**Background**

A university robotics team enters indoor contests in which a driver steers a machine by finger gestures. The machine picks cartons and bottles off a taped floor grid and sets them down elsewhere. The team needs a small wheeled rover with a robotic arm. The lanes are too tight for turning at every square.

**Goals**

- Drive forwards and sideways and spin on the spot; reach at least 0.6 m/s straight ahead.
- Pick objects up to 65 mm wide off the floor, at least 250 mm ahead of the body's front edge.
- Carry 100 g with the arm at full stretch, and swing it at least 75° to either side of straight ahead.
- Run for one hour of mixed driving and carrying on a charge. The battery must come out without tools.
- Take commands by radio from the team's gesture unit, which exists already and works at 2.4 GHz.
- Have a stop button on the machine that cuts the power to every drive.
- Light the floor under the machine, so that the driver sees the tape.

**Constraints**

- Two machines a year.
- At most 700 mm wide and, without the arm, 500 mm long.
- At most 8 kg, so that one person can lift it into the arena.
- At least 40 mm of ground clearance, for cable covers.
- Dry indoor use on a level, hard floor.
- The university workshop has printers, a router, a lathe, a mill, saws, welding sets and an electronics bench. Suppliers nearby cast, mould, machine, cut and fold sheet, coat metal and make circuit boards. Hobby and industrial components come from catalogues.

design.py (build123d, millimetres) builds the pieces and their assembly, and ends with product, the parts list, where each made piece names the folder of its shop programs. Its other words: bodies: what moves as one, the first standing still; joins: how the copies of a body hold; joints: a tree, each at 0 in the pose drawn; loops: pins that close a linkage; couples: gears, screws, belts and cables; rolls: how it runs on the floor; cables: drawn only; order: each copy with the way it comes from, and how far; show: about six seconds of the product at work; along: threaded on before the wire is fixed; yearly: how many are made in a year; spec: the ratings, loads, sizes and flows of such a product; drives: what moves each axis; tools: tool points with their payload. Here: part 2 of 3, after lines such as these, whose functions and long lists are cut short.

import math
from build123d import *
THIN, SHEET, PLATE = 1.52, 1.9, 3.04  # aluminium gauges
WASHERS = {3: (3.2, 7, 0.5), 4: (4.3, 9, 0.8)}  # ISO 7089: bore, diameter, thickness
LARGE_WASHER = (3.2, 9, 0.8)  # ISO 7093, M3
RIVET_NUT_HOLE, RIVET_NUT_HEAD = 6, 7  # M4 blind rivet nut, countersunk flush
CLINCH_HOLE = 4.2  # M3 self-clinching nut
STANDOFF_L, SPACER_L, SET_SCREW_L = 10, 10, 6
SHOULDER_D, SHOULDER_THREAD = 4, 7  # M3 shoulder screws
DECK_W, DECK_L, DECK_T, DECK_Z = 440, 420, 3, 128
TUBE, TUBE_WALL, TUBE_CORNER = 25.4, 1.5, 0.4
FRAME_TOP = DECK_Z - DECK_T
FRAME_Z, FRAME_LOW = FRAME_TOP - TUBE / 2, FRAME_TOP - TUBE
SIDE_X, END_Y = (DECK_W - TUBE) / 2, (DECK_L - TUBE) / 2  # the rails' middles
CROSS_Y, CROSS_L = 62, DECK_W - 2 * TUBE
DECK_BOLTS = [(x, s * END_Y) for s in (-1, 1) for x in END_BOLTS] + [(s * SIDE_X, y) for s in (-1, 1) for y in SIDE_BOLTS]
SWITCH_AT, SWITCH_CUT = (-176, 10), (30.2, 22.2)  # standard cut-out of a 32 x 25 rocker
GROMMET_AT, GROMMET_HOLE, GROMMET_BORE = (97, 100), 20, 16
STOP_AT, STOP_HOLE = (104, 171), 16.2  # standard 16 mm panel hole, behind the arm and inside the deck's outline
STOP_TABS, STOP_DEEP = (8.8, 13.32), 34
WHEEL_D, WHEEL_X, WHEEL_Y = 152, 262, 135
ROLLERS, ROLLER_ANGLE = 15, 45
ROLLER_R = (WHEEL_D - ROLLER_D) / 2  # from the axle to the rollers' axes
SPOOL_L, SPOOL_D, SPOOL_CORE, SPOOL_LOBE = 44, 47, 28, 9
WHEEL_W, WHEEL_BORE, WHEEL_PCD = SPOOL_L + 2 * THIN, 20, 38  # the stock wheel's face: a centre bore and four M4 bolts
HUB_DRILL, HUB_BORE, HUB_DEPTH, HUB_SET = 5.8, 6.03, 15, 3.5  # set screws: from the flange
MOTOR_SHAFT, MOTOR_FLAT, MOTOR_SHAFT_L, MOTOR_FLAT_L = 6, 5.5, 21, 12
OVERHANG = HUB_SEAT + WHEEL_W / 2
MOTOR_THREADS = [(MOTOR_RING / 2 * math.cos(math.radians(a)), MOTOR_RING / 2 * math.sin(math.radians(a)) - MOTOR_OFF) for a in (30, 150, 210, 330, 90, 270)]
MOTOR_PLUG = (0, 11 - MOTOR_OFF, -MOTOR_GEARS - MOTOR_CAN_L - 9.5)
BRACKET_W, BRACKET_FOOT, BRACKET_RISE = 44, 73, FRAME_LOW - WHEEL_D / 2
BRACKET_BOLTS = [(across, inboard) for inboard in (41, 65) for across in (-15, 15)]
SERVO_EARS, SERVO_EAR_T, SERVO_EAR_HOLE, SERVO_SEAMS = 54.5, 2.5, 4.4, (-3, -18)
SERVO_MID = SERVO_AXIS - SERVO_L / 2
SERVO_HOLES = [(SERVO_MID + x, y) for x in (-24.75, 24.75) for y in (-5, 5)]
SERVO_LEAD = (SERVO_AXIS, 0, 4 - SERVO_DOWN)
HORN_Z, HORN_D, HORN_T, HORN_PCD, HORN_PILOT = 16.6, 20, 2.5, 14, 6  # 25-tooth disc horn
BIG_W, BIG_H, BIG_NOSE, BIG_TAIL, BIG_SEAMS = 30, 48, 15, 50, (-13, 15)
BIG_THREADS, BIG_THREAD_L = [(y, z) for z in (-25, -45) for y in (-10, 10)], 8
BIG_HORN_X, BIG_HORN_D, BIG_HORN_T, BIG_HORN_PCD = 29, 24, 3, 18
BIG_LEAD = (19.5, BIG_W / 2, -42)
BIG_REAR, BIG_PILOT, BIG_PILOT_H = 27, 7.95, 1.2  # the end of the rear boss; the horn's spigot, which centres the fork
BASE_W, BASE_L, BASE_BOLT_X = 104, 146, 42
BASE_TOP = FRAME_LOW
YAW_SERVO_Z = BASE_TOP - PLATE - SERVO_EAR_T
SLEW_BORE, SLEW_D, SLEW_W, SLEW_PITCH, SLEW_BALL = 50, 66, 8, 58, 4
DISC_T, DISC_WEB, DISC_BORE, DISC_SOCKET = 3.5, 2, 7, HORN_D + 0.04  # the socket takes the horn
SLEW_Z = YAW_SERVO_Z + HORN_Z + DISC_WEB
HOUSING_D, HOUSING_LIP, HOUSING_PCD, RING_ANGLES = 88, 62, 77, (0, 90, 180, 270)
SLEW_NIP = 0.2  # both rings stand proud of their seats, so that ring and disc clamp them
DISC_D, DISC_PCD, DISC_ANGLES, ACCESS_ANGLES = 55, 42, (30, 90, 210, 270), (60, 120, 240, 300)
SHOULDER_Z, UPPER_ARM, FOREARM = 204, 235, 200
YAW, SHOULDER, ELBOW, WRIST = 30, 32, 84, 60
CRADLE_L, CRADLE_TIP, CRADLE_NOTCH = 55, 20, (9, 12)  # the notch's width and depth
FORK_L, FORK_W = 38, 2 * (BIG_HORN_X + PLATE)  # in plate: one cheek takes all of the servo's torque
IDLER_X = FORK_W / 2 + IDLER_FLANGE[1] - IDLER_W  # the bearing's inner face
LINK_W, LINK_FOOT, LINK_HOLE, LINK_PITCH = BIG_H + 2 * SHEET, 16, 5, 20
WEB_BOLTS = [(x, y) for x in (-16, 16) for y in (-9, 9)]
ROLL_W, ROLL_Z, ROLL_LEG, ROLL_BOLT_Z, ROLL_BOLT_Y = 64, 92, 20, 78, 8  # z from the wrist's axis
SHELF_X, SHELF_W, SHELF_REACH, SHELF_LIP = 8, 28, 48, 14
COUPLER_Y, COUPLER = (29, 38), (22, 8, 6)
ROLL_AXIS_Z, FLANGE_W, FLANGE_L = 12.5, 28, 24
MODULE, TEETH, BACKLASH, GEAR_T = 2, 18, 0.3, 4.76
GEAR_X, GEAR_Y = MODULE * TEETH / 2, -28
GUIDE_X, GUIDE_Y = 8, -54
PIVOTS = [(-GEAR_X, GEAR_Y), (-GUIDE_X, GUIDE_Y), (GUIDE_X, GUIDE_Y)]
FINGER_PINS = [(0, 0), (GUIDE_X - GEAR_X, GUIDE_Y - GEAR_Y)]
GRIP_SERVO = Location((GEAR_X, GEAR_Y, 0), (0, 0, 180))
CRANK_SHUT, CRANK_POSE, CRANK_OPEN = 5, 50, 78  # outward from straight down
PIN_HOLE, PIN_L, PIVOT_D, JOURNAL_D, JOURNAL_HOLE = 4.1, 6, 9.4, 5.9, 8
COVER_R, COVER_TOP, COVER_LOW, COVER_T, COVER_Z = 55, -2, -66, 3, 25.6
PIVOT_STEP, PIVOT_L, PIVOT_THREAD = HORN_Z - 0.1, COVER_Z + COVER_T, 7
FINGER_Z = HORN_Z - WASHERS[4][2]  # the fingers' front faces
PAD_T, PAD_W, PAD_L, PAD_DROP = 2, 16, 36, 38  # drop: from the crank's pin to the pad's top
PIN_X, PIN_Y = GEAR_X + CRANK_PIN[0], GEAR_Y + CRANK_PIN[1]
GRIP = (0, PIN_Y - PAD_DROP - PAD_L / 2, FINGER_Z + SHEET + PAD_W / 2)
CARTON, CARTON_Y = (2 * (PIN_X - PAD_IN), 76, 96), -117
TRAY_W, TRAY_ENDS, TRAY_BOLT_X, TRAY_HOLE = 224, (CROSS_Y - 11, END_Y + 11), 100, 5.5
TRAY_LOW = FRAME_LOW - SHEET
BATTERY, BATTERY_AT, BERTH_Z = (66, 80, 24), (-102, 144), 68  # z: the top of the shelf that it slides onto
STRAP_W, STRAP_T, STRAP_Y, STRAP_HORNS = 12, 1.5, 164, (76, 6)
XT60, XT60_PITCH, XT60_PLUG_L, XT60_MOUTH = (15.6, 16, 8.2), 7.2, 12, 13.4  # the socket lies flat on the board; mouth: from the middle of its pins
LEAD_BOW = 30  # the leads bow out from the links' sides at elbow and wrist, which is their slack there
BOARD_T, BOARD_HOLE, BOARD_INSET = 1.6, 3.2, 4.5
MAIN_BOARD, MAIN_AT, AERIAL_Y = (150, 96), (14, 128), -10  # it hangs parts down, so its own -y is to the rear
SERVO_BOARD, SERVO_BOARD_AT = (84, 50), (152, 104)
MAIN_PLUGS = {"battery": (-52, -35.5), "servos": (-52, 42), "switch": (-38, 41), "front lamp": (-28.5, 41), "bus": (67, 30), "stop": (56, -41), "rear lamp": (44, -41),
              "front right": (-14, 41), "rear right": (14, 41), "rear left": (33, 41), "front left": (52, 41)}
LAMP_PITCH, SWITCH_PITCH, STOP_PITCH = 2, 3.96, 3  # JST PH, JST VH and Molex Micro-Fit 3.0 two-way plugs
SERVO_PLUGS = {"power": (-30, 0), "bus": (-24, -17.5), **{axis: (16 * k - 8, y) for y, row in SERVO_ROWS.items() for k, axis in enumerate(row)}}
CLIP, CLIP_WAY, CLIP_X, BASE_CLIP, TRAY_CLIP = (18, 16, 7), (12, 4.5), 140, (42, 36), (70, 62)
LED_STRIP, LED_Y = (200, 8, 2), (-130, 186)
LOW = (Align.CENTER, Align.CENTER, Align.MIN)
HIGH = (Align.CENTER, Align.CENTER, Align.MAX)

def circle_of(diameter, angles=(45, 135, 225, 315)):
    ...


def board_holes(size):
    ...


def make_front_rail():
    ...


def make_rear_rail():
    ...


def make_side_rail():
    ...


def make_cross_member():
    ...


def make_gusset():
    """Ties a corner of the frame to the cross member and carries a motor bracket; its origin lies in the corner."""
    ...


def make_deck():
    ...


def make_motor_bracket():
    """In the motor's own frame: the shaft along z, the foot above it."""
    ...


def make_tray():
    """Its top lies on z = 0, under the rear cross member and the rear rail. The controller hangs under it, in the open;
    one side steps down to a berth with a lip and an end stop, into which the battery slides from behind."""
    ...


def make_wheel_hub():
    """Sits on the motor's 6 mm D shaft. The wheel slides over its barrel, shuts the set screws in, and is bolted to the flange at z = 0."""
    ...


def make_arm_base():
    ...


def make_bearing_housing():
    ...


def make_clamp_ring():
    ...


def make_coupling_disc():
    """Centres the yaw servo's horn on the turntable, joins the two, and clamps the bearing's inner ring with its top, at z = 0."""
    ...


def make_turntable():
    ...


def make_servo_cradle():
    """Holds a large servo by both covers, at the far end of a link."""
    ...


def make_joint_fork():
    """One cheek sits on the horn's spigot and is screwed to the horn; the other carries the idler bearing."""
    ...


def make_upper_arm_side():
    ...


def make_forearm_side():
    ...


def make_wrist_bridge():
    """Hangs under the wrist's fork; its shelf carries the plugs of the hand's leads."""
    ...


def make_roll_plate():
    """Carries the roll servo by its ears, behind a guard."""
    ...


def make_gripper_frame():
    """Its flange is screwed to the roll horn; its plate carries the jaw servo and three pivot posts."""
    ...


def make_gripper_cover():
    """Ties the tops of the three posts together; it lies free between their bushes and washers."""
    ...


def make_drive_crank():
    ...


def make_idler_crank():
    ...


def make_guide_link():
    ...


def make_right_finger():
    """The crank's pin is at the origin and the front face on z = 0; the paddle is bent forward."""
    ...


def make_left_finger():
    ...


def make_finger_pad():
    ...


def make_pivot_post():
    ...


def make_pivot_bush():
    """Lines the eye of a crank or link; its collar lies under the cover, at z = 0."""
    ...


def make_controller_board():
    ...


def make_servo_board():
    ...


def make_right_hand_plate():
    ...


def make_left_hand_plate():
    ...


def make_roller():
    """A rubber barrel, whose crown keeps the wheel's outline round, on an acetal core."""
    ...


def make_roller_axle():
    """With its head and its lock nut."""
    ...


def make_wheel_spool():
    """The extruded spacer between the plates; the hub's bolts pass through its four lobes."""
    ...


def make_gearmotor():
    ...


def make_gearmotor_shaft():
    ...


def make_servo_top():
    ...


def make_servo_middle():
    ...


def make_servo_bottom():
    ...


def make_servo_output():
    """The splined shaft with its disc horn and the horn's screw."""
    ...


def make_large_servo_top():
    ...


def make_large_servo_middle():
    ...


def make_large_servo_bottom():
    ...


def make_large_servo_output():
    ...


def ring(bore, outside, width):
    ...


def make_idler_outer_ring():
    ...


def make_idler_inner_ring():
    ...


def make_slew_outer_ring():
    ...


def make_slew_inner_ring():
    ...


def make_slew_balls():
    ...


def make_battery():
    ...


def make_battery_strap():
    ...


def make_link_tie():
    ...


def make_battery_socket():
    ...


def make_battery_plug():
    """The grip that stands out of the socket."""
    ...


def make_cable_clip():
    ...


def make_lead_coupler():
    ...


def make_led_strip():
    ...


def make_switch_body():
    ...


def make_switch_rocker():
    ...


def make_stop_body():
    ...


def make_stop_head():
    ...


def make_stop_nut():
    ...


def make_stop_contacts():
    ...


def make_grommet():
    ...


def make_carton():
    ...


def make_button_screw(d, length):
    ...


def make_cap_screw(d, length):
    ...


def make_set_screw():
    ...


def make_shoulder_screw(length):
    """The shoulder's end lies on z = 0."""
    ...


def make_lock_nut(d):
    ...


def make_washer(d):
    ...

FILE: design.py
def make_rivet_nut():
    with BuildPart() as part:
        Cone(RIVET_NUT_HOLE / 2, RIVET_NUT_HEAD / 2, (RIVET_NUT_HEAD - RIVET_NUT_HOLE) / 2, align=HIGH)
        Cylinder(RIVET_NUT_HOLE / 2, 9, align=HIGH)  # as set, it fills its hole
        Hole(2)
        Hole(2.35, 3)
    return part.part


def make_standoff():
    with BuildPart() as part:
        Cylinder(3.245, STANDOFF_L, align=LOW)
        chamfer(part.edges().filter_by(GeomType.CIRCLE), 0.44)
        with BuildSketch():
            RegularPolygon(2.75, 6, major_radius=False, rotation=30)
        extrude(amount=STANDOFF_L, mode=Mode.INTERSECT)
        Hole(1.5)
    return part.part


def make_clinch_nut():
    with BuildPart() as part:
        Cylinder(3.15, 1.5, align=LOW)
        Cylinder(CLINCH_HOLE / 2, 0.9, align=HIGH)
        Hole(1.5)
    return part.part


def make_spacer():
    return ring(4.3, 8, SPACER_L)


# ---------------------------------------------------------------- where each copy sits, and on which body

FLIP = Rot(180, 0, 0)
TO_X = {1: Rot(0, 90, 0), -1: Rot(0, -90, 0)}  # turns z toward +x or -x
CORNERS = {"front right": (-1, -1), "rear right": (-1, 1), "front left": (1, -1), "rear left": (1, 1)}  # as the rover drives, toward -y
WHEELS = {f"{name} wheel": Plane((a * WHEEL_X, b * WHEEL_Y, WHEEL_D / 2), (0, a, 0), (a, 0, 0)).location for name, (a, b) in CORNERS.items()}
HANDS = {f"{name} wheel": -a * b for name, (a, b) in CORNERS.items()}
MOTORS = [wheel * Pos(0, 0, -OVERHANG) for wheel in WHEELS.values()]
HUBS = {name: wheel * Pos(0, 0, -WHEEL_W / 2) for name, wheel in WHEELS.items()}
HUB_BOLTS = [(name, hub * Pos(*p, WHEEL_W)) for name, hub in HUBS.items() for p in circle_of(WHEEL_PCD)]
MOTOR_BOLTS = [motor * Pos(*p, PLATE) for motor in MOTORS for p in MOTOR_THREADS[:4]]
ROLLER_AXES = [(name, f"{name} roller {k + 1}", wheel * Rot(0, 0, k * 360 / ROLLERS) * Pos(ROLLER_R, 0, 0) * Rot(-HANDS[name] * ROLLER_ANGLE, 0, 0)) for name, wheel in WHEELS.items() for k in range(ROLLERS)]
BRACKET_SEATS = [motor * Location((across, BRACKET_RISE, -inboard), (-90, 0, 0)) for motor in MOTORS for across, inboard in BRACKET_BOLTS]
DECK_NUTS = [Pos(*p, FRAME_TOP) for p in DECK_BOLTS]
BASE_NUTS = [Pos(a * BASE_BOLT_X, b * CROSS_Y, FRAME_LOW) * FLIP for a in (-1, 1) for b in (-1, 1)]
TRAY_NUTS = [Pos(a * TRAY_BOLT_X, y, FRAME_LOW) * FLIP for y in (CROSS_Y, END_Y) for a in (-1, 1)]
STOP = Pos(*STOP_AT, DECK_Z)
SWITCH = Pos(*SWITCH_AT, DECK_Z)
MAIN = Pos(*MAIN_AT, TRAY_LOW - STANDOFF_L) * FLIP
INLET = MAIN * Pos(*MAIN_PLUGS["battery"], BOARD_T) * Pos(0, -XT60_MOUTH, 0)
DRIVER = Pos(*SERVO_BOARD_AT, DECK_Z + STANDOFF_L)
BOARD_POSTS = [(MAIN * Pos(p), SHEET) for p in board_holes(MAIN_BOARD)] + [(DRIVER * Pos(p), DECK_T) for p in board_holes(SERVO_BOARD)]

TURN = Rot(0, 0, YAW)
TABLE = TURN * Pos(0, 0, SLEW_Z)
J2 = TURN * Pos(0, 0, SHOULDER_Z)
UPPER = J2 * Rot(SHOULDER, 0, 0)
J3 = UPPER * Pos(0, 0, UPPER_ARM)
FORE = J3 * Rot(ELBOW, 0, 0)
J4 = FORE * Pos(0, 0, FOREARM)
HAND = J4 * Rot(WRIST, 0, 0)
ROLL = HAND * Pos(-SERVO_MID, 0, ROLL_Z)
PALM = ROLL * Pos(0, 0, HORN_Z) * Rot(-90, 0, 0) * Pos(0, 0, -ROLL_AXIS_Z)
CRADLES = [("turntable", J2), ("upper arm", J3), ("forearm", J4)]
FORKS = [("upper arm", UPPER), ("forearm", FORE), ("wrist", HAND)]
SERVOS = [("chassis", Pos(0, 0, YAW_SERVO_Z)), ("wrist", ROLL), ("gripper", PALM * GRIP_SERVO)]
HORNS = [("turntable", TURN * SERVOS[0][1]), ("gripper", ROLL), ("drive crank", PALM * GRIP_SERVO)]
YAW_EARS, ROLL_EARS, GRIP_EARS = ([(body, servo * Pos(*p, 0)) for p in SERVO_HOLES] for body, servo in SERVOS)
SIDES = {"right": 1, "left": -1}
FINGERS = {f"{name} finger": PALM * Pos(s * PIN_X, PIN_Y, FINGER_Z) for name, s in SIDES.items()}
PINS = [(f"{name} finger", FINGERS[f"{name} finger"] * Pos(s * x, y, 0)) for name, s in SIDES.items() for x, y in FINGER_PINS]
FORK_SEATS = [(body, place * Pos(x, y, FORK_L)) for body, place in FORKS for x, y in WEB_BOLTS]
CRADLE_SEATS = [(body, place * Pos(x, y, -CRADLE_L) * FLIP) for body, place in CRADLES[1:] for x, y in WEB_BOLTS]
ROLL_SEATS = [("wrist", HAND * Pos(s * ROLL_W / 2, y, ROLL_BOLT_Z) * TO_X[-s]) for s in (-1, 1) for y in (-ROLL_BOLT_Y, ROLL_BOLT_Y)]
TIES = [("upper arm", UPPER, 1, 75), ("upper arm", UPPER, 1, 150), ("forearm", FORE, 1, 95), ("forearm", FORE, -1, 110)]  # those on side 1 hold the leads


def on(body, *places):
    return [(body, place) for place in places]


def fixed(*places):
    return on("chassis", *places)


def moved(seats, *steps):
    return [(body, place * step) for body, place in seats for step in steps]


def sides_of(body, link, length):
    return on(body, *[link * Pos(0, 0, (length + FORK_L - CRADLE_L) / 2) * Rot(0, 0, a) for a in (0, 180)])


def plates(hand):
    return moved([(n, w) for n, w in WHEELS.items() if HANDS[n] == hand], Pos(0, 0, SPOOL_L / 2), FLIP * Pos(0, 0, SPOOL_L / 2))


PLACES = {
    "Front rail": fixed(Pos(0, -END_Y, FRAME_Z)),
    "Rear rail": fixed(Pos(0, END_Y, FRAME_Z) * Rot(0, 0, 180)),
    "Side rail": fixed(*[Pos(a * SIDE_X, 0, FRAME_Z) * Rot(0, 0, a * 90) for a in (-1, 1)]),
    "Cross member": fixed(*[Pos(0, b * CROSS_Y, FRAME_Z) for b in (-1, 1)]),
    "Gusset": fixed(*[Plane((a * CROSS_L / 2, b * (END_Y - TUBE / 2), FRAME_LOW + SHEET * (a != b)), (-a, 0, 0), (0, 0, a * b)).location for a, b in CORNERS.values()]),
    "Rivet nut": fixed(*DECK_NUTS, *BASE_NUTS, *TRAY_NUTS),
    "Deck": fixed(Pos(0, 0, FRAME_TOP)),
    "Deck washer": moved(fixed(*DECK_NUTS), Pos(0, 0, DECK_T)),
    "Deck screw": moved(fixed(*DECK_NUTS), Pos(0, 0, DECK_T + WASHERS[4][2])),
    "Motor bracket": fixed(*MOTORS),
    "Bracket screw": moved(fixed(*BRACKET_SEATS), Pos(0, 0, -PLATE) * FLIP),
    "Bracket nut": moved(fixed(*BRACKET_SEATS), Pos(0, 0, SHEET)),
    "Gearmotor": fixed(*MOTORS),
    "Gearmotor shaft": list(zip(WHEELS, MOTORS)),
    "Motor washer": fixed(*MOTOR_BOLTS),  # with it an M3 x 6 ends short of the gearbox's 3 mm
    "Motor screw": moved(fixed(*MOTOR_BOLTS), Pos(0, 0, WASHERS[3][2])),
    "Wheel spool": list(WHEELS.items()),
    "Right hand plate": plates(1),
    "Left hand plate": plates(-1),
    "Wheel hub": list(HUBS.items()),
    "Hub washer": HUB_BOLTS,
    "Hub screw": moved(HUB_BOLTS, Pos(0, 0, WASHERS[4][2])),
    "Set screw": moved(HUBS.items(), Location((0, MOTOR_FLAT - MOTOR_SHAFT / 2 + SET_SCREW_L, HUB_SET), (-90, 0, 0)), Pos(MOTOR_SHAFT / 2 + SET_SCREW_L, 0, HUB_SET) * TO_X[1]),
    "Roller": [(roller, place) for _, roller, place in ROLLER_AXES],
    "Roller axle": [(wheel, place) for wheel, _, place in ROLLER_AXES],
    "Arm base": fixed(Pos(0, 0, BASE_TOP - PLATE)),
    "Base screw": moved(fixed(*BASE_NUTS), Pos(0, 0, PLATE)),
    "Housing spacer": fixed(*[Pos(*p, BASE_TOP) for p in circle_of(HOUSING_PCD)]),
    "Housing screw": fixed(*[Pos(*p, BASE_TOP - PLATE) * FLIP for p in circle_of(HOUSING_PCD)]),
    "Bearing housing": fixed(Pos(0, 0, BASE_TOP + SPACER_L)),
    "Yaw bearing outer ring": fixed(Pos(0, 0, SLEW_Z)),
    "Yaw bearing inner ring": on("turntable", TABLE),
    "Yaw bearing balls": on("turntable", TABLE),  # they go round at about half its speed
    "Clamp ring": fixed(Pos(0, 0, SLEW_Z + SLEW_W)),
    "Ring screw": fixed(*[Pos(*p, SLEW_Z + SLEW_W + SHEET) for p in circle_of(HOUSING_PCD, RING_ANGLES)]),
    "Coupling disc": on("turntable", TABLE),
    "Coupling screw": on("turntable", *[TABLE * Pos(*p, -DISC_T) * FLIP for p in circle_of(DISC_PCD, DISC_ANGLES)]),
    "Turntable": on("turntable", TABLE * Pos(0, 0, SLEW_NIP)),
    "Post screw": on("turntable", *[J2 * Pos(*p, SHEET - CRADLE_L) for p in WEB_BOLTS]),
    "Servo top": SERVOS,
    "Servo middle": SERVOS,
    "Servo bottom": SERVOS,
    "Servo output": HORNS,  # the yaw horn is shut in, and goes on without its screw to find its height on the spline
    "Ear washer": moved(YAW_EARS, FLIP) + moved(ROLL_EARS + GRIP_EARS, Pos(0, 0, SERVO_EAR_T)),
    "Yaw servo screw": moved(YAW_EARS, FLIP * Pos(0, 0, WASHERS[3][2])),
    "Ear screw": moved(GRIP_EARS, FLIP * Pos(0, 0, PLATE)),
    "Short ear screw": moved(ROLL_EARS, FLIP * Pos(0, 0, SHEET)),
    "Ear nut": moved(ROLL_EARS + GRIP_EARS, Pos(0, 0, SERVO_EAR_T + WASHERS[3][2])),
    "Horn screw": [(body, horn * Pos(*p, HORN_Z + t)) for (body, horn), t in zip(HORNS, (DISC_WEB, PLATE)) for p in circle_of(HORN_PCD)],
    "Servo cradle": CRADLES,
    "Shoulder servo top": CRADLES[:1],
    "Shoulder servo middle": CRADLES[:1],
    "Shoulder servo bottom": CRADLES[:1],
    "Shoulder servo output": FORKS[:1],
    "Large servo top": CRADLES[1:],
    "Large servo middle": CRADLES[1:],
    "Large servo bottom": CRADLES[1:],
    "Large servo output": FORKS[1:],
    "Cradle screw": moved(CRADLES, *[Pos(s * LINK_W / 2, *p) * TO_X[s] for s in (-1, 1) for p in BIG_THREADS]),
    "Joint fork": FORKS,
    "Fork screw": moved(FORKS, *[Pos(-FORK_W / 2, *p) * TO_X[-1] for p in circle_of(BIG_HORN_PCD)]),
    "Idler bearing outer ring": moved(FORKS, Pos(IDLER_X, 0, 0) * TO_X[1]),
    "Idler bearing inner ring": moved(CRADLES, Pos(IDLER_X, 0, 0) * TO_X[1]),
    "Idler screw": moved(CRADLES, Pos(BIG_REAR, 0, 0) * TO_X[1]),
    "Upper arm side": sides_of("upper arm", UPPER, UPPER_ARM),
    "Forearm side": sides_of("forearm", FORE, FOREARM),
    "Link screw": moved(FORK_SEATS, Pos(0, 0, -PLATE) * FLIP) + moved(CRADLE_SEATS, Pos(0, 0, -SHEET) * FLIP),
    "Link nut": moved(FORK_SEATS + CRADLE_SEATS, Pos(0, 0, SHEET)),
    "Link tie": [(body, link * Pos(s * BIG_H / 2 if s > 0 else -LINK_W / 2, 0, z) * TO_X[1] * Rot(0, 0, 90)) for body, link, s, z in TIES],
    "Wrist bridge": on("wrist", HAND),
    "Lead coupler": on("wrist", *[HAND * Pos(SHELF_X, y, FORK_L + SHEET) for y in COUPLER_Y]),
    "Clinch nut": moved(ROLL_SEATS, Pos(0, 0, SHEET)),
    "Roll plate": on("wrist", HAND),
    "Roll screw": moved(ROLL_SEATS, Pos(0, 0, -SHEET) * FLIP),
    "Gripper frame": on("gripper", PALM),
    "Pivot post": on("gripper", *[PALM * Pos(*p, 0) for p in PIVOTS]),
    "Pivot bush": on("gripper", *[PALM * Pos(*p, COVER_Z) for p in PIVOTS]),
    "Gripper cover": on("gripper", PALM * Pos(0, 0, COVER_Z)),
    "Cover washer": on("gripper", *[PALM * Pos(*p, PIVOT_L) for p in PIVOTS]),
    "Cover screw": on("gripper", *[PALM * Pos(*p, PIVOT_L + LARGE_WASHER[2]) for p in PIVOTS]),
    "Pivot screw": on("gripper", *[PALM * Pos(*p, -PLATE) * FLIP for p in PIVOTS]),
    "Drive crank": on("drive crank", PALM * Pos(GEAR_X, GEAR_Y, HORN_Z)),
    "Crank screw": moved(HORNS[2:], *[Pos(*p, HORN_Z + GEAR_T) for p in circle_of(HORN_PCD)]),
    "Idler crank": on("idler crank", PALM * Pos(-GEAR_X, GEAR_Y, HORN_Z)),
    "Guide link": [(f"{name} link", PALM * Pos(s * GUIDE_X, GUIDE_Y, HORN_Z) * Rot(0, 0, s * CRANK_POSE)) for name, s in SIDES.items()],
    "Right finger": on("right finger", FINGERS["right finger"]),
    "Left finger": on("left finger", FINGERS["left finger"]),
    "Finger pad": [(f"{name} finger", PALM * Pos(s * (CARTON[0] / 2 + PAD_T), *GRIP[1:]) * TO_X[-s]) for name, s in SIDES.items()],
    "Finger pin": PINS,
    "Pin washer": PINS,
    "Pin nut": moved(PINS, Pos(0, 0, -SHEET) * FLIP),
    "Carton": on("gripper", PALM * Pos(0, CARTON_Y, GRIP[2])),  # only the pads hold it: it is let go when the jaws open
    "Tray": fixed(Pos(0, 0, FRAME_LOW)),
    "Tray screw": moved(fixed(*TRAY_NUTS), Pos(0, 0, SHEET)),
    "Battery": fixed(Pos(*BATTERY_AT, BERTH_Z)),
    "Battery strap": fixed(Pos(BATTERY_AT[0], STRAP_Y, BERTH_Z - SHEET)),
    "Battery socket": fixed(INLET),
    "Battery plug": fixed(INLET * Pos(0, -XT60_PLUG_L, 0)),
    "Controller board": fixed(MAIN),
    "Servo board": fixed(DRIVER),
    "Standoff": fixed(*[post * Pos(0, 0, -STANDOFF_L) for post, _ in BOARD_POSTS]),
    "Standoff screw": fixed(*[post * Pos(0, 0, -STANDOFF_L - t) * FLIP for post, t in BOARD_POSTS]),
    "Board screw": fixed(*[post * Pos(0, 0, BOARD_T) for post, _ in BOARD_POSTS]),
    "Stop button body": fixed(STOP),
    "Stop button head": on("stop head", STOP),
    "Stop button nut": fixed(STOP * Pos(0, 0, 2 - DECK_T)),
    "Stop button contacts": fixed(STOP),
    "Main switch body": fixed(SWITCH),
    "Main switch rocker": on("rocker", SWITCH),
    "Grommet": fixed(Pos(*GROMMET_AT, DECK_Z)),
    "Cable clip": fixed(*[Pos(a * CLIP_X, b * CROSS_Y, FRAME_LOW) * FLIP for a in (-1, 1) for b in (-1, 1)], Pos(*BASE_CLIP, BASE_TOP - PLATE) * FLIP, Pos(*TRAY_CLIP, TRAY_LOW) * FLIP * Rot(0, 0, 90)),
    "LED strip": fixed(Pos(0, LED_Y[0], FRAME_TOP) * FLIP, Pos(0, LED_Y[1], TRAY_LOW) * FLIP),
}


def copies(name, shape):
    return [place * shape for _, place in PLACES[name]]


if __name__ == "__main__":
    m3 = {length: make_button_screw(3, length) for length in (6, 8, 10, 12)}
    m4 = {length: make_button_screw(4, length) for length in (12, 20)}
    nut3, nut4 = make_lock_nut(3), make_lock_nut(4)
    assembly = Compound(children=[
        *copies("Front rail", make_front_rail()),  # Front rail
        *copies("Rear rail", make_rear_rail()),  # Rear rail
        *copies("Side rail", make_side_rail()),  # Side rail
        *copies("Cross member", make_cross_member()),  # Cross member
        *copies("Gusset", make_gusset()),  # Gusset
        *copies("Rivet nut", make_rivet_nut()),  # Rivet nut
        *copies("Deck", make_deck()),  # Deck
        *copies("Deck washer", make_washer(4)),  # Deck washer
        *copies("Deck screw", m4[12]),  # Deck screw
        *copies("Motor bracket", make_motor_bracket()),  # Motor bracket
        *copies("Bracket screw", m4[12]),  # Bracket screw
        *copies("Bracket nut", nut4),  # Bracket nut
        *copies("Gearmotor", make_gearmotor()),  # Gearmotor
        *copies("Gearmotor shaft", make_gearmotor_shaft()),  # Gearmotor shaft
        *copies("Motor washer", make_washer(3)),  # Motor washer
        *copies("Motor screw", m3[6]),  # Motor screw
        *copies("Wheel spool", make_wheel_spool()),  # Wheel spool
        *copies("Right hand plate", make_right_hand_plate()),  # Right hand plate
        *copies("Left hand plate", make_left_hand_plate()),  # Left hand plate
        *copies("Wheel hub", make_wheel_hub()),  # Wheel hub
        *copies("Hub washer", make_washer(4)),  # Hub washer
        *copies("Hub screw", make_cap_screw(4, 55)),  # Hub screw
        *copies("Set screw", make_set_screw()),  # Set screw
        *copies("Roller", make_roller()),  # Roller
        *copies("Roller axle", make_roller_axle()),  # Roller axle
        *copies("Arm base", make_arm_base()),  # Arm base
        *copies("Base screw", m4[12]),  # Base screw
        *copies("Housing spacer", make_spacer()),  # Housing spacer
        *copies("Housing screw", m4[20]),  # Housing screw
        *copies("Bearing housing", make_bearing_housing()),  # Bearing housing
        *copies("Yaw bearing outer ring", make_slew_outer_ring()),  # Yaw bearing outer ring
        *copies("Yaw bearing inner ring", make_slew_inner_ring()),  # Yaw bearing inner ring
        *copies("Yaw bearing balls", make_slew_balls()),  # Yaw bearing balls
        *copies("Clamp ring", make_clamp_ring()),  # Clamp ring
        *copies("Ring screw", m3[8]),  # Ring screw
        *copies("Coupling disc", make_coupling_disc()),  # Coupling disc
        *copies("Coupling screw", m3[10]),  # Coupling screw
        *copies("Turntable", make_turntable()),  # Turntable
        *copies("Post screw", m3[8]),  # Post screw
        *copies("Servo top", make_servo_top()),  # Servo top
        *copies("Servo middle", make_servo_middle()),  # Servo middle
        *copies("Servo bottom", make_servo_bottom()),  # Servo bottom
        *copies("Servo output", make_servo_output()),  # Servo output
        *copies("Ear washer", make_washer(3)),  # Ear washer
        *copies("Yaw servo screw", m3[6]),  # Yaw servo screw
        *copies("Ear screw", m3[12]),  # Ear screw
        *copies("Short ear screw", m3[10]),  # Short ear screw
        *copies("Ear nut", nut3),  # Ear nut
        *copies("Horn screw", m3[6]),  # Horn screw
        *copies("Servo cradle", make_servo_cradle()),  # Servo cradle
        *copies("Shoulder servo top", make_large_servo_top()),  # Shoulder servo top
        *copies("Shoulder servo middle", make_large_servo_middle()),  # Shoulder servo middle
        *copies("Shoulder servo bottom", make_large_servo_bottom()),  # Shoulder servo bottom
        *copies("Shoulder servo output", make_large_servo_output()),  # Shoulder servo output
        *copies("Large servo top", make_large_servo_top()),  # Large servo top
        *copies("Large servo middle", make_large_servo_middle()),  # Large servo middle
        *copies("Large servo bottom", make_large_servo_bottom()),  # Large servo bottom
        *copies("Large servo output", make_large_servo_output()),  # Large servo output
        *copies("Cradle screw", m3[8]),  # Cradle screw
        *copies("Joint fork", make_joint_fork()),  # Joint fork
        *copies("Fork screw", m3[6]),  # Fork screw
        *copies("Idler bearing outer ring", make_idler_outer_ring()),  # Idler bearing outer ring
        *copies("Idler bearing inner ring", make_idler_inner_ring()),  # Idler bearing inner ring
        *copies("Idler screw", make_shoulder_screw(PIN_L)),  # Idler screw
        *copies("Upper arm side", make_upper_arm_side()),  # Upper arm side
        *copies("Forearm side", make_forearm_side()),  # Forearm side
        *copies("Link screw", m3[10]),  # Link screw
        *copies("Link nut", nut3),  # Link nut
        *copies("Link tie", make_link_tie()),  # Link tie
        *copies("Wrist bridge", make_wrist_bridge()),  # Wrist bridge
        *copies("Lead coupler", make_lead_coupler()),  # Lead coupler
        *copies("Clinch nut", make_clinch_nut()),  # Clinch nut
        *copies("Roll plate", make_roll_plate()),  # Roll plate
        *copies("Roll screw", m3[6]),  # Roll screw
        *copies("Gripper frame", make_gripper_frame()),  # Gripper frame
        *copies("Pivot post", make_pivot_post()),  # Pivot post
        *copies("Pivot bush", make_pivot_bush()),  # Pivot bush
        *copies("Gripper cover", make_gripper_cover()),  # Gripper cover
        *copies("Cover washer", ring(*LARGE_WASHER)),  # Cover washer
        *copies("Cover screw", m3[6]),  # Cover screw
        *copies("Pivot screw", m3[8]),  # Pivot screw
        *copies("Drive crank", make_drive_crank()),  # Drive crank
        *copies("Crank screw", m3[8]),  # Crank screw
        *copies("Idler crank", make_idler_crank()),  # Idler crank
        *copies("Guide link", make_guide_link()),  # Guide link
        *copies("Right finger", make_right_finger()),  # Right finger
        *copies("Left finger", make_left_finger()),  # Left finger
        *copies("Finger pad", make_finger_pad()),  # Finger pad
        *copies("Finger pin", make_shoulder_screw(PIN_L)),  # Finger pin
        *copies("Pin washer", make_washer(4)),  # Pin washer
        *copies("Pin nut", nut3),  # Pin nut
        *copies("Carton", make_carton()),  # Carton
        *copies("Tray", make_tray()),  # Tray
        *copies("Tray screw", m4[12]),  # Tray screw
        *copies("Battery", make_battery()),  # Battery
        *copies("Battery strap", make_battery_strap()),  # Battery strap
        *copies("Battery socket", make_battery_socket()),  # Battery socket
        *copies("Battery plug", make_battery_plug()),  # Battery plug
        *copies("Controller board", make_controller_board()),  # Controller board
        *copies("Servo board", make_servo_board()),  # Servo board
        *copies("Standoff", make_standoff()),  # Standoff
        *copies("Standoff screw", m3[6]),  # Standoff screw
        *copies("Board screw", m3[6]),  # Board screw
        *copies("Stop button body", make_stop_body()),  # Stop button body
        *copies("Stop button head", make_stop_head()),  # Stop button head
        *copies("Stop button nut", make_stop_nut()),  # Stop button nut
        *copies("Stop button contacts", make_stop_contacts()),  # Stop button contacts
        *copies("Main switch body", make_switch_body()),  # Main switch body
        *copies("Main switch rocker", make_switch_rocker()),  # Main switch rocker
        *copies("Grommet", make_grommet()),  # Grommet
        *copies("Cable clip", make_cable_clip()),  # Cable clip
        *copies("LED strip", make_led_strip()),  # LED strip
    ])


# ---------------------------------------------------------------- the product

def name(piece, *numbers):
    return [f"{piece}-{n}" for n in numbers or range(1, len(PLACES[piece]) + 1)]


def owned(piece, body):
    return [n for n, (owner, _) in enumerate(PLACES[piece], 1) if owner == body]


def at(place, x=0, y=0, z=0):
    return [round(v, 4) for v in (place * Pos(x, y, z)).position]


def way(place, x=0, y=0, z=1):
    return [round(v, 6) for v in ((place * Pos(x, y, z)).position - place.position).normalized()]


def put(pieces, *numbers, toward=(0, 0, 1), travel=30):
    """One step for each copy, which comes in along its own axis; pieces named together go in together."""
    pieces = pieces.split(" + ")
    return [{"put": [f"{p}-{n}" for p in pieces], "from": way(PLACES[pieces[0]][n - 1][1], *toward), "travel": travel} for n in numbers or range(1, len(PLACES[pieces[0]]) + 1)]


def group(title, steps, comes_from, travel):
    return [{"group": title, "steps": steps}, {"put": [f"@{title}"], "from": comes_from, "travel": travel}]


def hinge(title, on_body, moves, place, axis=(0, 0, 1), **more):
    return {"name": title, "type": "hinge", "on": on_body, "moves": moves, "at": at(place), "axis": way(place, *axis), **more}


def made(folder, material, finish):
    return {"folder": folder, "material": material, "finish": finish}


def unit(title, material, finish, grams, threads=()):
    return {"bought": title, "material": material, "finish": finish, "grams": grams, **({"threads": threads} if threads else {})}


def thread(d, start, end, male=False):
    return {"male": male, "d": d, "pitch": {3: 0.5, 4: 0.7, 16: 1}[d], "from": start, "to": end}


def standard(size, *pieces, finish="zinc steel"):
    return {piece: {"bought": size, "finish": finish} for piece in pieces}


def large_servo(piece, title, grams):
    def covers(s):
        return [thread(3, [s * BIG_H / 2, *p], [s * (BIG_H / 2 - BIG_THREAD_L), *p]) for p in BIG_THREADS]

    return {
        f"{piece} top": unit(title, "pa6, glass-filled", "black plastic", grams[0], covers(-1)),
        f"{piece} middle": unit(title, "aluminium", "#8a1f33 paint", grams[1]),
        f"{piece} bottom": unit(title, "pa6, glass-filled", "black plastic", grams[2], [thread(3, [BIG_REAR, 0, 0], [BIG_H / 2 - BIG_THREAD_L, 0, 0]), *covers(1)]),
        f"{piece} output": unit(title, "aluminium", "aluminium", grams[3], [thread(3, [-BIG_HORN_X, *p], [BIG_HORN_T - BIG_HORN_X, *p]) for p in circle_of(BIG_HORN_PCD)]),
    }


BENT, CUT, TUBING = "aluminium 5052-H32", "aluminium 6061-T6", "aluminium 6063-T6"
GEARMOTOR = "gear motor 37 mm, 12 V, 100 rpm, 0.35 N m, encoder"
WHEEL = "mecanum wheels 152 mm, set of two left and two right, 15 rubber rollers, bore 20, 15 kg each"
SERVO = "serial-bus hobby servo 40 x 20, 240 deg, 4.4 N m, 11.1 V, 3 A, with potentiometer read-back, torque limit and disc horn"
LARGE_SERVO = "dual-shaft serial-bus hobby servo 65 x 30 x 48, 240 deg, 8.3 N m, 11.1 V, 4.5 A, with potentiometer read-back, torque limit and disc horn"
SHOULDER_SERVO = "dual-shaft serial-bus hobby servo 65 x 30 x 48, 240 deg, 14.7 N m, 11.1 V, 7.7 A, with potentiometer read-back, torque limit and disc horn"
SLEW = "thin section bearing 50 x 66 x 8, four-point, 5 kN"
IDLER = "flanged ball bearing MF84ZZ, 4 x 8 x 3"
INLET_PAIR = "XT60 right-angle board socket and plug, keyed, 60 A peak"
TIE = "cable tie 3.6 x 140, nylon, 180 N"
ROCKER = "rocker switch 32 x 25, cut-out 30.2 x 22.2, 1-pole, 20 A 12 V, for a 3 mm panel"
STOP_BUTTON = "emergency stop button 16 mm, 30 mm head, twist release, 1 NC"
SERVO_PARTS = "Servo top + Servo middle + Servo bottom + Servo output"
UP, DOWN = [0, 0, 1], [0, 0, -1]

PIECES = {
    "Front rail": made("front_rail", TUBING, "black paint"),
    "Rear rail": made("rear_rail", TUBING, "black paint"),
    "Side rail": made("side_rail", TUBING, "black paint"),
    "Cross member": made("cross_member", TUBING, "black paint"),
    "Gusset": made("gusset", BENT, "black paint"),
    "Deck": made("deck", "acrylic", "black plastic"),
    "Motor bracket": made("motor_bracket", BENT, "black paint"),
    "Tray": made("tray", BENT, "black paint"),
    "Wheel hub": made("wheel_hub", CUT, "aluminium"),
    "Arm base": made("arm_base", BENT, "aluminium"),
    "Bearing housing": made("bearing_housing", CUT, "aluminium"),
    "Clamp ring": made("clamp_ring", BENT, "aluminium"),
    "Coupling disc": made("coupling_disc", CUT, "aluminium"),
    "Turntable": made("turntable", CUT, "black anodised"),
    "Servo cradle": made("servo_cradle", BENT, "aluminium"),
    "Joint fork": made("joint_fork", BENT, "aluminium"),
    "Upper arm side": made("upper_arm_side", BENT, "aluminium"),
    "Forearm side": made("forearm_side", BENT, "aluminium"),
    "Wrist bridge": made("wrist_bridge", BENT, "aluminium"),
    "Roll plate": made("roll_plate", BENT, "black anodised"),
    "Gripper frame": made("gripper_frame", BENT, "black anodised"),
    "Gripper cover": made("gripper_cover", "acrylic", "black plastic"),
    "Drive crank": made("drive_crank", CUT, "black anodised"),
    "Idler crank": made("idler_crank", CUT, "black anodised"),
    "Guide link": made("guide_link", CUT, "black anodised"),
    "Right finger": made("right_finger", BENT, "black anodised"),
    "Left finger": made("left_finger", BENT, "black anodised"),
    "Finger pad": made("finger_pad", "rubber NR", "black rubber"),
    "Pivot post": made("pivot_post", CUT, "aluminium"),
    "Pivot bush": made("pivot_bush", "acetal (POM)", "black plastic"),
    "Controller board": made("controller_board", "FR4", "green"),
    "Servo board": made("servo_board", "FR4", "green"),
    "Wheel spool": unit(WHEEL, "aluminium", "aluminium", 66),
    "Right hand plate": unit(WHEEL, "aluminium", "aluminium", 62),
    "Left hand plate": unit(WHEEL, "aluminium", "aluminium", 62),
    "Roller": unit(WHEEL, "rubber on an acetal core", "dark grey rubber", 10),
    "Roller axle": unit(WHEEL, "steel", "zinc steel", 6.7),
    "Gearmotor": unit(GEARMOTOR, "steel", "blackened steel", 170, [thread(3, [*p, 0], [*p, -3]) for p in MOTOR_THREADS]),
    "Gearmotor shaft": unit(GEARMOTOR, "steel", "steel", 7),
    "Servo top": unit(SERVO, "pa6, glass-filled", "black plastic", 22),
    "Servo middle": unit(SERVO, "aluminium", "#6e1c28 paint", 30),
    "Servo bottom": unit(SERVO, "pa6, glass-filled", "black plastic", 6),
    "Servo output": unit(SERVO, "aluminium", "aluminium", 4, [thread(3, [*p, HORN_Z], [*p, HORN_Z - HORN_T]) for p in circle_of(HORN_PCD)]),
    **large_servo("Shoulder servo", SHOULDER_SERVO, (56, 97, 15, 7)),
    **large_servo("Large servo", LARGE_SERVO, (48, 92, 15, 7)),
    "Yaw bearing outer ring": unit(SLEW, "bearing steel", "ground steel", 29.2),
    "Yaw bearing inner ring": unit(SLEW, "bearing steel", "ground steel", 25.4),
    "Yaw bearing balls": unit(SLEW, "steel balls in a brass cage", "brass", 7.8),
    "Idler bearing outer ring": unit(IDLER, "bearing steel", "ground steel", 0.5),
    "Idler bearing inner ring": unit(IDLER, "bearing steel", "ground steel", 0.2),
    "Battery socket": unit(INLET_PAIR, "brass pins in pa6", "yellow plastic", 4),
    "Battery plug": unit(INLET_PAIR, "brass pins in pa6", "yellow plastic", 4),
    "Cover washer": unit("large washer M3, ISO 7093, blackened", "steel", "blackened steel", 0.35),
    "Battery": unit("lithium-ion battery pack 11.1 V, 5 Ah, 40 A, three 21700 cells, with protection board, thermistor and XT60 lead", "lithium cells in PVC", "blue plastic", 250),
    "Battery strap": {**unit("hook-and-loop strap 12 x 250", "fabric", "black fabric", 2), "flexible": True},
    "LED strip": {**unit("blue LED strip 12 V, 1 W, self-adhesive, 200 x 8", "PET", "#4030ff plastic", 4), "flexible": True},
    "Main switch body": unit(ROCKER, "pa6", "light grey plastic", 10),
    "Main switch rocker": unit(ROCKER, "pc", "red plastic", 3),
    "Stop button body": unit(STOP_BUTTON, "pa6", "black plastic", 5, [thread(16, [0, 0, -9.5], [0, 0, -0.5], True)]),
    "Stop button head": unit(STOP_BUTTON, "pa6", "red plastic", 6),

    "Stop button nut": unit(STOP_BUTTON, "pa6", "grey plastic", 1.5, [thread(16, [0, 0, -5.9], [0, 0, -2])]),
    "Stop button contacts": unit(STOP_BUTTON, "pa6", "grey plastic", 5),
    "Grommet": unit("open snap bushing for a 20 mm hole, bore 16, 3 mm panel, nylon", "pa66", "black plastic", 1.2),
    "Lead coupler": unit("three-pin servo plug and socket, keyed, 3 A", "pa6", "black plastic", 1.5),
    "Link tie": {**unit(TIE, "pa66", "black plastic", 0.5), "flexible": True},
    "Cable clip": unit("self-adhesive cable clip 18 x 16, nylon", "pa66", "black plastic", 1.2),
    "Rivet nut": unit("blind rivet nut M4, small countersunk head, sheet 0.5-2, steel", "zinc steel", "zinc steel", 1.1, [thread(4, [0, 0, -3], [0, 0, -9])]),
    "Standoff": unit("hexagon standoff M3 x 10, female-female, 5.5 across flats, brass", "brass", "brass", 1.8, [thread(3, [0, 0, z], [0, 0, STANDOFF_L / 2]) for z in (0, STANDOFF_L)]),
    "Housing spacer": unit("aluminium round spacer M4 x 10, plain, outside 8", "aluminium", "aluminium", 1),
    **{piece: unit("shoulder screw 4 x 6, M3, stainless", "stainless steel", "stainless steel", 1.7, [thread(3, [0, 0, 0], [0, 0, -SHOULDER_THREAD], True)]) for piece in ("Finger pin", "Idler screw")},
    "Carton": {**unit("carton 57 x 76 x 96", "card", "#10a5c0 paint", 60), "prop": True},
    # Every through bolt has a lock nut. Every other screw takes medium thread lock, except those at the acrylic deck and cover.
    **standard("ISO7380 M3x6", "Motor screw", "Yaw servo screw", "Horn screw", "Fork screw", "Roll screw", "Cover screw", "Standoff screw", "Board screw"),
    **standard("ISO7380 M3x8", "Ring screw", "Post screw", "Cradle screw", "Pivot screw", "Crank screw"),
    **standard("ISO7380 M3x10", "Short ear screw", "Coupling screw", "Link screw"),
    **standard("ISO7380 M3x12", "Ear screw"),
    **standard("ISO7380 M4x12", "Bracket screw", "Deck screw", "Base screw", "Tray screw"),
    **standard("ISO7380 M4x20", "Housing screw"),
    **standard("ISO4762 M4x55", "Hub screw"),
    **standard("ISO4026 M4x6", "Set screw"),
    **standard("ISO10511 M3", "Ear nut", "Link nut", "Pin nut"),
    **standard("ISO10511 M4", "Bracket nut"),
    **standard("CLINCH M3", "Clinch nut"),
    **standard("ISO7089 M3", "Ear washer", "Motor washer"),
    **standard("ISO7089 M4", "Hub washer"),
    **standard("NYLON M4", "Deck washer", "Pin washer", finish="black plastic"),
}

NUT_TUBES = name("Front rail", 1, 1) + name("Rear rail", 1, 1) + name("Side rail", 1, 1, 1, 2, 2, 2) + name("Cross member", 1, 2, 1, 2, 2, 2) + name("Rear rail", 1, 1)
BODIES = {}
for piece, seats in PLACES.items():
    for copy, (owner, _) in zip(name(piece), seats):
        BODIES.setdefault(owner, []).append(copy)


def wheel_steps(k, wheel):
    """The hub is made fast on the shaft in the open; the wheel comes as it is sold."""
    plate, rollers = "Right hand plate" if HANDS[wheel] > 0 else "Left hand plate", owned("Roller axle", wheel)
    parts = name("Wheel spool", k) + name(plate, *owned(plate, wheel)) + name("Roller axle", *rollers) + name("Roller", *rollers)
    steps = put("Wheel hub", k) + put("Set screw", *owned("Set screw", wheel), travel=12) + [{"put": parts, "from": way(WHEELS[wheel]), "travel": 70}]
    return steps + put("Hub washer", *owned("Hub washer", wheel), travel=10) + put("Hub screw", *owned("Hub screw", wheel), travel=60)


def link_steps(k, body):
    """A fork with its bearing, and with what is bolted to its web, goes over the servo of joint k and then sideways onto the horn's spigot."""
    side, fork = {"upper arm": "Upper arm side", "forearm": "Forearm side"}.get(body), FORKS[k - 1][1]
    bolts = owned("Link screw", body)
    steps = put("Joint fork", k) + put("Idler bearing outer ring + Idler bearing inner ring", k) + (put(side) + put("Servo cradle", k + 1) if side else put("Wrist bridge"))
    steps += put("Link screw", *bolts, travel=15) + put("Link nut", *bolts, travel=12)
    path = [[round(length * v, 4) for v in way(fork, *toward)] for length, toward in ((BIG_PILOT_H + 0.3, (-1, 0, 0)), (50, UP))]
    return [{"group": body, "steps": steps}, {"put": [f"@{body}"], "path": path}] + put("Idler screw", k) + put("Fork screw", *owned("Fork screw", body))


def large_servo_steps(piece, k, body):
    return put(" + ".join(f"{piece} {part}" for part in ("top", "middle", "bottom", "output")), k, travel=70) + put("Cradle screw", *owned("Cradle screw", body))


def board_steps(board_, *posts):
    return put("Standoff", *posts) + put("Standoff screw", *posts) + put(board_, travel=60) + put("Board screw", *posts)


def ear_steps(body, screw="Ear screw"):
    return put("Ear washer", *owned("Ear washer", body), travel=10) + put(screw, *owned(screw, body), travel=35) + put("Ear nut", *owned("Ear nut", body), travel=10)


ORDER = put("Front rail") + put("Side rail", toward=(0, -1, 0)) + put("Cross member") + put("Rear rail", toward=(0, -1, 0))
ORDER += [{"put": name("Gusset"), "from": DOWN, "travel": 20}]  # the frame is now welded and coated
ORDER += put("Rivet nut") + put("Cable clip", 1, 2, 3, 4)
ORDER += put("Motor bracket", toward=(0, -1, 0)) + put("Bracket screw") + put("Bracket nut")
ORDER += put("Gearmotor + Gearmotor shaft", toward=(0, 0, -1)) + put("Motor washer", travel=10) + put("Motor screw")
ORDER += [step for k, wheel in enumerate(WHEELS, 1) for step in wheel_steps(k, wheel)]
ORDER += group("yaw unit", [
    *put("Arm base"), *put(SERVO_PARTS, 1, toward=(0, 0, -1)), *put("Coupling disc"), *put("Horn screw", 1, 2, 3, 4), *put("Housing spacer"),
    *group("yaw bearing", put("Bearing housing") + put("Yaw bearing outer ring + Yaw bearing inner ring + Yaw bearing balls") + put("Clamp ring") + put("Ring screw") + put("Turntable"), UP, 30),
    *put("Housing screw"), *put("Coupling screw", travel=50), *put("Ear washer", *owned("Ear washer", "chassis"), travel=10), *put("Yaw servo screw", travel=35), *put("Cable clip", 5)], DOWN, 60) + put("Base screw")
ORDER += group("deck", [
    *put("Deck"), *put("Main switch body + Main switch rocker"), *put("Grommet"), *put("LED strip", 1), *board_steps("Servo board", 7, 8, 9, 10),
    *put("Stop button body + Stop button head"), *put("Stop button nut", toward=DOWN, travel=15), *put("Stop button contacts", toward=DOWN, travel=15)], UP, 40)
ORDER += put("Deck washer") + put("Deck screw")
ORDER += group("tray", [
    *put("Tray"), *board_steps("Controller board", 1, 2, 3, 4, 5, 6), *put("Battery socket + Battery plug"), *put("LED strip", 2), *put("Cable clip", 6)], DOWN, 60) + put("Tray screw")
ORDER += put("Servo cradle", 1) + put("Post screw") + large_servo_steps("Shoulder servo", 1, "turntable") + link_steps(1, "upper arm")
ORDER += large_servo_steps("Large servo", 1, "upper arm") + link_steps(2, "forearm") + large_servo_steps("Large servo", 2, "forearm") + link_steps(3, "wrist") + put("Lead coupler", travel=20)
ORDER += group("roll unit", put("Roll plate") + put("Clinch nut", travel=5) + put(SERVO_PARTS, 2) + ear_steps("wrist", "Short ear screw"), way(HAND), 40)
ORDER += put("Roll screw")
ORDER += put("Gripper frame", toward=(0, -1, 0)) + put("Horn screw", 5, 6, 7, 8) + put(SERVO_PARTS, 3, travel=40) + ear_steps("gripper")
ORDER += put("Pivot post") + put("Pivot screw") + put("Drive crank") + put("Crank screw") + put("Idler crank") + put("Guide link") + put("Pivot bush") + put("Finger pin") + put("Pin washer", toward=(0, 0, -1), travel=12)
for k, finger in enumerate(("Right finger", "Left finger"), 1):
    ORDER += group(finger.lower(), put(finger) + put("Finger pad", k), way(PALM, 0, 0, -1), 12)
ORDER += put("Pin nut", travel=10) + put("Gripper cover") + put("Cover washer") + put("Cover screw")
ORDER += put("Battery", toward=(0, 1, 0), travel=115) + [{"put": [copy], "in_place": "threaded"} for copy in name("Battery strap") + name("Link tie")]
ORDER += put("Carton", toward=(0, 0, 1), travel=80)


# ---------------------------------------------------------------- cables

def via(body, place, point, heading=None):
    return [body, at(place, *point), *([way(place, *heading)] if heading else [])]


def held(point, heading=None):
    return via("chassis", Location(), point, heading)


def plug(board_, place, heading=DOWN, dx=0, dy=0):
    return via("chassis", board_, (place[0] + dx, place[1] + dy, BOARD_T + 5), heading)


def clipped(x, *members):
    """Rearward through the clips under the cross members."""
    return [held((x, b * CROSS_Y + end * CLIP[1] / 2, FRAME_LOW - CLIP[2] / 2), (0, 1, 0)) for b in members for end in (-1, 1)]


def through_deck(dx, dy):
    return [held((GROMMET_AT[0] + dx, GROMMET_AT[1] + dy, DECK_Z + dz), UP) for dz in (-8, 4)]


def cable(d, finish, *through):
    return {"d": d, "finish": finish, "through": list(through)}


def under_tray(dy):
    """Toward +x through the clip under the tray."""
    return [held((TRAY_CLIP[0] + end * CLIP[1] / 2, TRAY_CLIP[1] + dy, TRAY_LOW - CLIP[2] / 2), (1, 0, 0)) for end in (-1, 1)]


def motor_cable(corner, *way_points):
    motor = MOTORS[list(CORNERS).index(corner)]
    return cable(4, "black rubber", via("chassis", motor, MOTOR_PLUG, DOWN), *way_points, plug(MAIN, MAIN_PLUGS[corner]))


def power_pair(s, colour):
    """One core each of the battery's, the servo board's, the switch's, the stop button's and the lamps' leads; s is 1 for plus."""
    pin, (x, y) = -s * XT60_PITCH / 2, MAIN_PLUGS["servos"]
    pack = held((BATTERY_AT[0] + 2.2 * s, BATTERY_AT[1] + BATTERY[1] / 2, BERTH_Z + BATTERY[2] / 2), (0, 1, 0))
    return [
        cable(4, colour, pack, held((-84, 204 - 2.2 * s, 80), (1, 0, 0)), held((-56, 205 - 2.2 * s, 81), (1, 0, 0)), via("chassis", INLET, (pin, -XT60_PLUG_L, XT60[2] / 2), (0, 1, 0))),
        cable(4, colour, via("chassis", MAIN, (x + pin, y + XT60_MOUTH - 1, BOARD_T + XT60[2] / 2), (0, 1, 0)), held((-16, 50 - 2.1 * s, 82), (1, 0, 0)), held((22, 54 - 2.1 * s, 84)),
              *under_tray(-1.6 - 2.1 * s), held((97 + 2 * s, 68 - s, 87)), held((101.5 + s, 89 + 2 * s, 92 - 2 * s)), *through_deck(2.5, 2.2 * s),
              held((GROMMET_AT[0] + 0.5, 101 + 3 * s, 160), UP), held((110, 103 + 3.6 * s, 174), (1, 0, 0)), held((122, 104 + 3.6 * s, 160), DOWN), plug(DRIVER, SERVO_PLUGS["power"], dy=-pin)),
        cable(1.5, "red rubber", via("chassis", SWITCH, (5 * s, 0, -26), DOWN), held((-160 + 3 * s, 26, 88)), *clipped(0.8 * s - CLIP_X - 4, 1),
              held((-126, 84 - s, 88)), held((-70, 82 - s, 74)), held((-32, 86 - s, 69)), plug(MAIN, MAIN_PLUGS["switch"], dx=s * SWITCH_PITCH / 2)),
        cable(1.5, "yellow rubber", via("chassis", STOP, (-STOP_TABS[0] / 2, s * STOP_TABS[1] / 2, -STOP_DEEP), DOWN), held((94, 170 + s, 76)), held((78, 169 + s, 70)), plug(MAIN, MAIN_PLUGS["stop"], dx=s * STOP_PITCH / 2)),
        cable(1.3, colour, held((-LED_STRIP[0] / 2, LED_Y[0] - 2 * s, FRAME_TOP - 0.7), (-1, 0, 0)), held((-128 - s, -118, 112)), held((-141 - s, -88, 98)), *clipped(-CLIP_X - 0.5 - 0.7 * s, -1, 1),
              held((-126, 80 + 0.7 * s, 90)), held((-70, 78 + 0.7 * s, 74)), held((-24, 82 + 0.7 * s, 68)), plug(MAIN, MAIN_PLUGS["front lamp"], dx=-s * LAMP_PITCH / 2)),
        cable(1.3, colour, held((LED_STRIP[0] / 2, LED_Y[1] + 2 * s, TRAY_LOW - 0.7), (1, 0, 0)), held((110, LED_Y[1] + s, 88)), held((100, 183 + s, 75)),
              held((67, 175 + s, 68)), plug(MAIN, MAIN_PLUGS["rear lamp"], dx=-s * LAMP_PITCH / 2)),
    ]


def arm_lead(k, axis):
    """From the servo board in a wide loop, which gives yaw and shoulder their slack, to the shoulder, then along the links' right sides and past each joint in a bow on its axis."""
    spread, y, side = 4 * (k - 2), 3.2 * (k - 2.5), LINK_W / 2 + 1.5
    points = [plug(DRIVER, SERVO_PLUGS[axis], UP), held((194 + spread, 152, 166 + spread / 4)), held((172 + spread / 2, 168, 188 + spread)), held((112, 102, 207 + spread))]
    if axis == "shoulder":
        return points + [via("turntable", J2, (42, 38, -26)), via("turntable", J2, BIG_LEAD, (0, -1, 0))]
    points += [via("upper arm", UPPER, (46, y, 6), (-1, 0, 1))]
    for body, link, joint, last in (("upper arm", UPPER, J3, "elbow"), ("forearm", FORE, J4, "wrist pitch")):
        points += [via(body, link, (side + 7.5, y, FORK_L))] + [via(body, link, (side, y, z), UP) for owner, _, s, z in TIES if owner == body and s > 0]
        if axis == last:
            return points + [via(body, joint, (side + 2, 14, -68)), via(body, joint, (side - 4, 27, -53)), via(body, joint, BIG_LEAD, (0, -1, 0))]
        points += [via(body, joint, (side + 8, y, -40)), via(body, joint, (side + LEAD_BOW + 3.2 * k, 0, 0))]
    return points + [via("wrist", HAND, (40, COUPLER_Y[k - 3] - 8, 28)), via("wrist", HAND, (SHELF_X + COUPLER[0] / 2, COUPLER_Y[k - 3], COUPLER_Z), (-1, 0, 0))]


def hand_lead(y, *points):
    return cable(1.5, LEAD, *points, via("wrist", HAND, (-14, y - 9, COUPLER_Z + 4)), via("wrist", HAND, (SHELF_X - COUPLER[0] / 2, y, COUPLER_Z), (1, 0, 0)))


# Rails
#   battery     11.1 V, 40 A; with every motor stalled it gives 34 A: XT60 at the controller's rear edge, 30 A blade fuse beside it, as its holder and the relay bear; 12 AWG pair
#   switched    11.1 V, 0.7 A, behind a 1.5 A fuse and the main switch: logic regulator, both LED strips, the relay's coil through the stop button's NC contact
#   drives      11.1 V, 33.5 A at stall and 27.3 A within the torque limits, behind a 30 A relay, so the stop button cuts every drive: four DRV8871 bridges, 7.8 A, and the servo board
#   servos      the drives' rail, 25.7 A at stall: XT60 plugs and a 12 AWG pair through the deck's grommet; on the servo board each lead has a fuse of its own
#   logic       3.3 V, 1 A: the ESP32, which takes the gestures by radio, and the four encoders; a two-core lead takes the servo bus to the servo board
# Each kind of two-core lead has a plug series of its own, so none fits a socket with other pins:
#   main switch   JST VH, latching, 22 AWG
#   stop button   Molex Micro-Fit 3.0, latching, 22 AWG
#   lamps         JST PH, 26 AWG; on both, pin 1 is ground and pin 2 the switched rail
#   servo bus     JST XH; at both ends, pin 1 is the bus and pin 2 ground
# Each gearmotor has a bridge of its own, limited to 2 A, and a six-core lead for the motor and its two Hall sensors.
# Each servo has its driver and potentiometer in its case, and a three-core lead on whose bus it reports angle, load and heat.
#   shoulder              stalls at 7.7 A: 10 A fuse, latching 10 A plug, 18 AWG; torque limit 8 N m, twice its worst load
#   elbow, wrist pitch    stall at 4.5 A: 5 A fuses, latching 10 A plugs, 20 AWG
#   yaw, roll, grip       stall at 3 A: 3 A fuses, latching 3 A plugs, 22 AWG; the grip's torque limit is 0.5 N m, so a jaw presses with 9 N and the servo draws 0.35 A
# The servos wake up limp. The relay closes only on the operator's start gesture; the controller then reads the angles and ramps away from them.
# No axis has a brake. When the relay drops, its NC contact puts 0.33 ohm across the drives' rail, the motors brake into it, and the arm sinks at 70 to 100 deg/s.
LEAD, COUPLER_Z = "#2b1512 rubber", FORK_L + SHEET + COUPLER[2] / 2
CABLES = [
    *power_pair(1, "red rubber"), *power_pair(-1, "black rubber"),
    motor_cable("front right", held((-139, -116, 85)), *clipped(3.5 - CLIP_X, -1, 1), held((-120, 88, 86)), held((-70, 90, 68)), held((-17, 90, 63))),
    motor_cable("rear right", held((-146, 119, 78), (0, -1, 0)), held((-126, 96, 72), (1, 0, 0)), held((-60, 96, 62)), held((11, 92, 62))),
    motor_cable("front left", held((139, -116, 85)), *clipped(CLIP_X - 3, -1, 1), held((124, 88, 84)), held((84, 88, 63))),
    motor_cable("rear left", held((120, 122, 72)), held((63, 96, 62))),
    cable(3, "grey rubber", plug(MAIN, MAIN_PLUGS["bus"], UP), held((91, 103, 70)), held((98, 106, 86)), *through_deck(-2.5, 2.5), held((101, 92, 158)), held((117, 86, 162)), plug(DRIVER, SERVO_PLUGS["bus"])),
    cable(3, LEAD, via("chassis", SERVOS[0][1], SERVO_LEAD, (1, 0, 0)), held((35, 8, 78)),
          *[held((BASE_CLIP[0], BASE_CLIP[1] + end * CLIP[1] / 2, BASE_TOP - PLATE - CLIP[2] / 2), (0, 1, 0)) for end in (-1, 1)], held((48, 60, 91)), *under_tray(4.2),
          held((91, 72, 91)), held((94.5, 88, 96)), *through_deck(-2.5, -2.5), held((102, 86, 164)), held((130, 84, 168)), plug(DRIVER, SERVO_PLUGS["yaw"])),
    *[cable(3, LEAD, *arm_lead(k, axis)) for k, axis in enumerate(("shoulder", "elbow", "wrist pitch", "wrist roll", "grip"))],
    hand_lead(COUPLER_Y[0], via("wrist", ROLL, SERVO_LEAD, (1, 0, 0)), via("wrist", HAND, (26, 0, 63), DOWN), via("wrist", HAND, (17, 3, 55)), via("wrist", HAND, (-4, 10, 52))),
    hand_lead(COUPLER_Y[1], via("gripper", PALM * GRIP_SERVO, SERVO_LEAD, (1, 0, 0)), via("gripper", PALM, (-10, -18, -34)), via("wrist", HAND, (-2, -48, 80)), via("wrist", HAND, (-13, -6, 55))),
]

product = {
    "name": "Gesture-controlled mecanum rover with a servo arm",
    "yearly": 2,
    "pieces": PIECES,
    "bodies": BODIES,
    "joins": [
        *[[end, side, "weld"] for end in name("Front rail") + name("Rear rail") + name("Cross member") for side in name("Side rail")],  # TIG, dressed flush under the deck
        *[[gusset, rail_, "weld"] for gusset, (a, b) in zip(name("Gusset"), CORNERS.values()) for rail_ in (f"Side rail-{1 + (a > 0)}", f"Cross member-{1 + (b > 0)}", "Rear rail-1" if b > 0 else "Front rail-1")],
        *[[nut, tube, "crimp"] for nut, tube in zip(name("Rivet nut"), NUT_TUBES)],  # each is upset behind the tube's wall; its bulge is left off
        *[[bearing, fork, "press"] for bearing, fork in zip(name("Idler bearing outer ring"), name("Joint fork"))],
        ["Finger pad-1", "Right finger-1", "glue"], ["Finger pad-2", "Left finger-1", "glue"],  # contact adhesive
        ["LED strip-1", "Deck-1", "glue"], ["LED strip-2", "Tray-1", "glue"],  # strips, couplers and clips stick by adhesive tape
        *[[coupler, "Wrist bridge-1", "glue"] for coupler in name("Lead coupler")],
        *[[clip, tube, "glue"] for clip, tube in zip(name("Cable clip"), name("Cross member", 1, 2, 1, 2) + name("Arm base") + name("Tray"))],
        *[[nut, "Roll plate-1", "press"] for nut in name("Clinch nut")],
        ["Main switch body-1", "Deck-1", "snap"], ["Grommet-1", "Deck-1", "snap"],
        ["Battery strap-1", "Battery-1", "tie"], ["Battery strap-1", "Tray-1", "tie"], ["Battery socket-1", "Controller board-1", "solder"],
        *[[tie, side, "tie"] for tie, side in zip(name("Link tie"), name("Upper arm side", 1, 1) + name("Forearm side"))],
    ],
    "joints": [
        *[hinge(wheel, "chassis", wheel, place, (0, 0, CORNERS[wheel.removesuffix(" wheel")][0])) for wheel, place in WHEELS.items()],
        *[hinge(roller, wheel, roller, place) for wheel, roller, place in ROLLER_AXES],
        # Each range is the controller's limit for that joint; in some poses the deck or the floor ends the move sooner
        hinge("yaw", "chassis", "turntable", TABLE, range=[-85 - YAW, 85 - YAW]),
        hinge("shoulder", "turntable", "upper arm", J2, (1, 0, 0), range=[-55 - SHOULDER, 95 - SHOULDER]),
        hinge("elbow", "upper arm", "forearm", J3, (1, 0, 0), range=[-25 - ELBOW, 125 - ELBOW]),
        hinge("wrist pitch", "forearm", "wrist", J4, (1, 0, 0), range=[-70 - WRIST, 100 - WRIST]),
        hinge("wrist roll", "wrist", "gripper", ROLL * Pos(0, 0, HORN_Z), range=[-85, 85]),
        hinge("grip", "gripper", "drive crank", PLACES["Drive crank"][0][1], range=[CRANK_SHUT - CRANK_POSE, CRANK_OPEN - CRANK_POSE]),
        hinge("idler", "gripper", "idler crank", PLACES["Idler crank"][0][1]),
        *[hinge(finger, crank_, finger, place) for (finger, place), crank_ in zip(FINGERS.items(), ("drive crank", "idler crank"))],
        *[hinge(link, "gripper", link, place) for link, place in PLACES["Guide link"]],
        hinge("main switch", "chassis", "rocker", SWITCH, (0, 1, 0), range=[0, 26]),
        {"name": "stop", "type": "slide", "on": "chassis", "moves": "stop head", "at": at(STOP), "axis": way(STOP, 0, 0, -1), "range": [0, 4]},
    ],
    "loops": [{"between": [f"{side} link", f"{side} finger"], "at": at(place), "axis": way(place)} for side, (_, place) in zip(SIDES, PINS[1::2])],
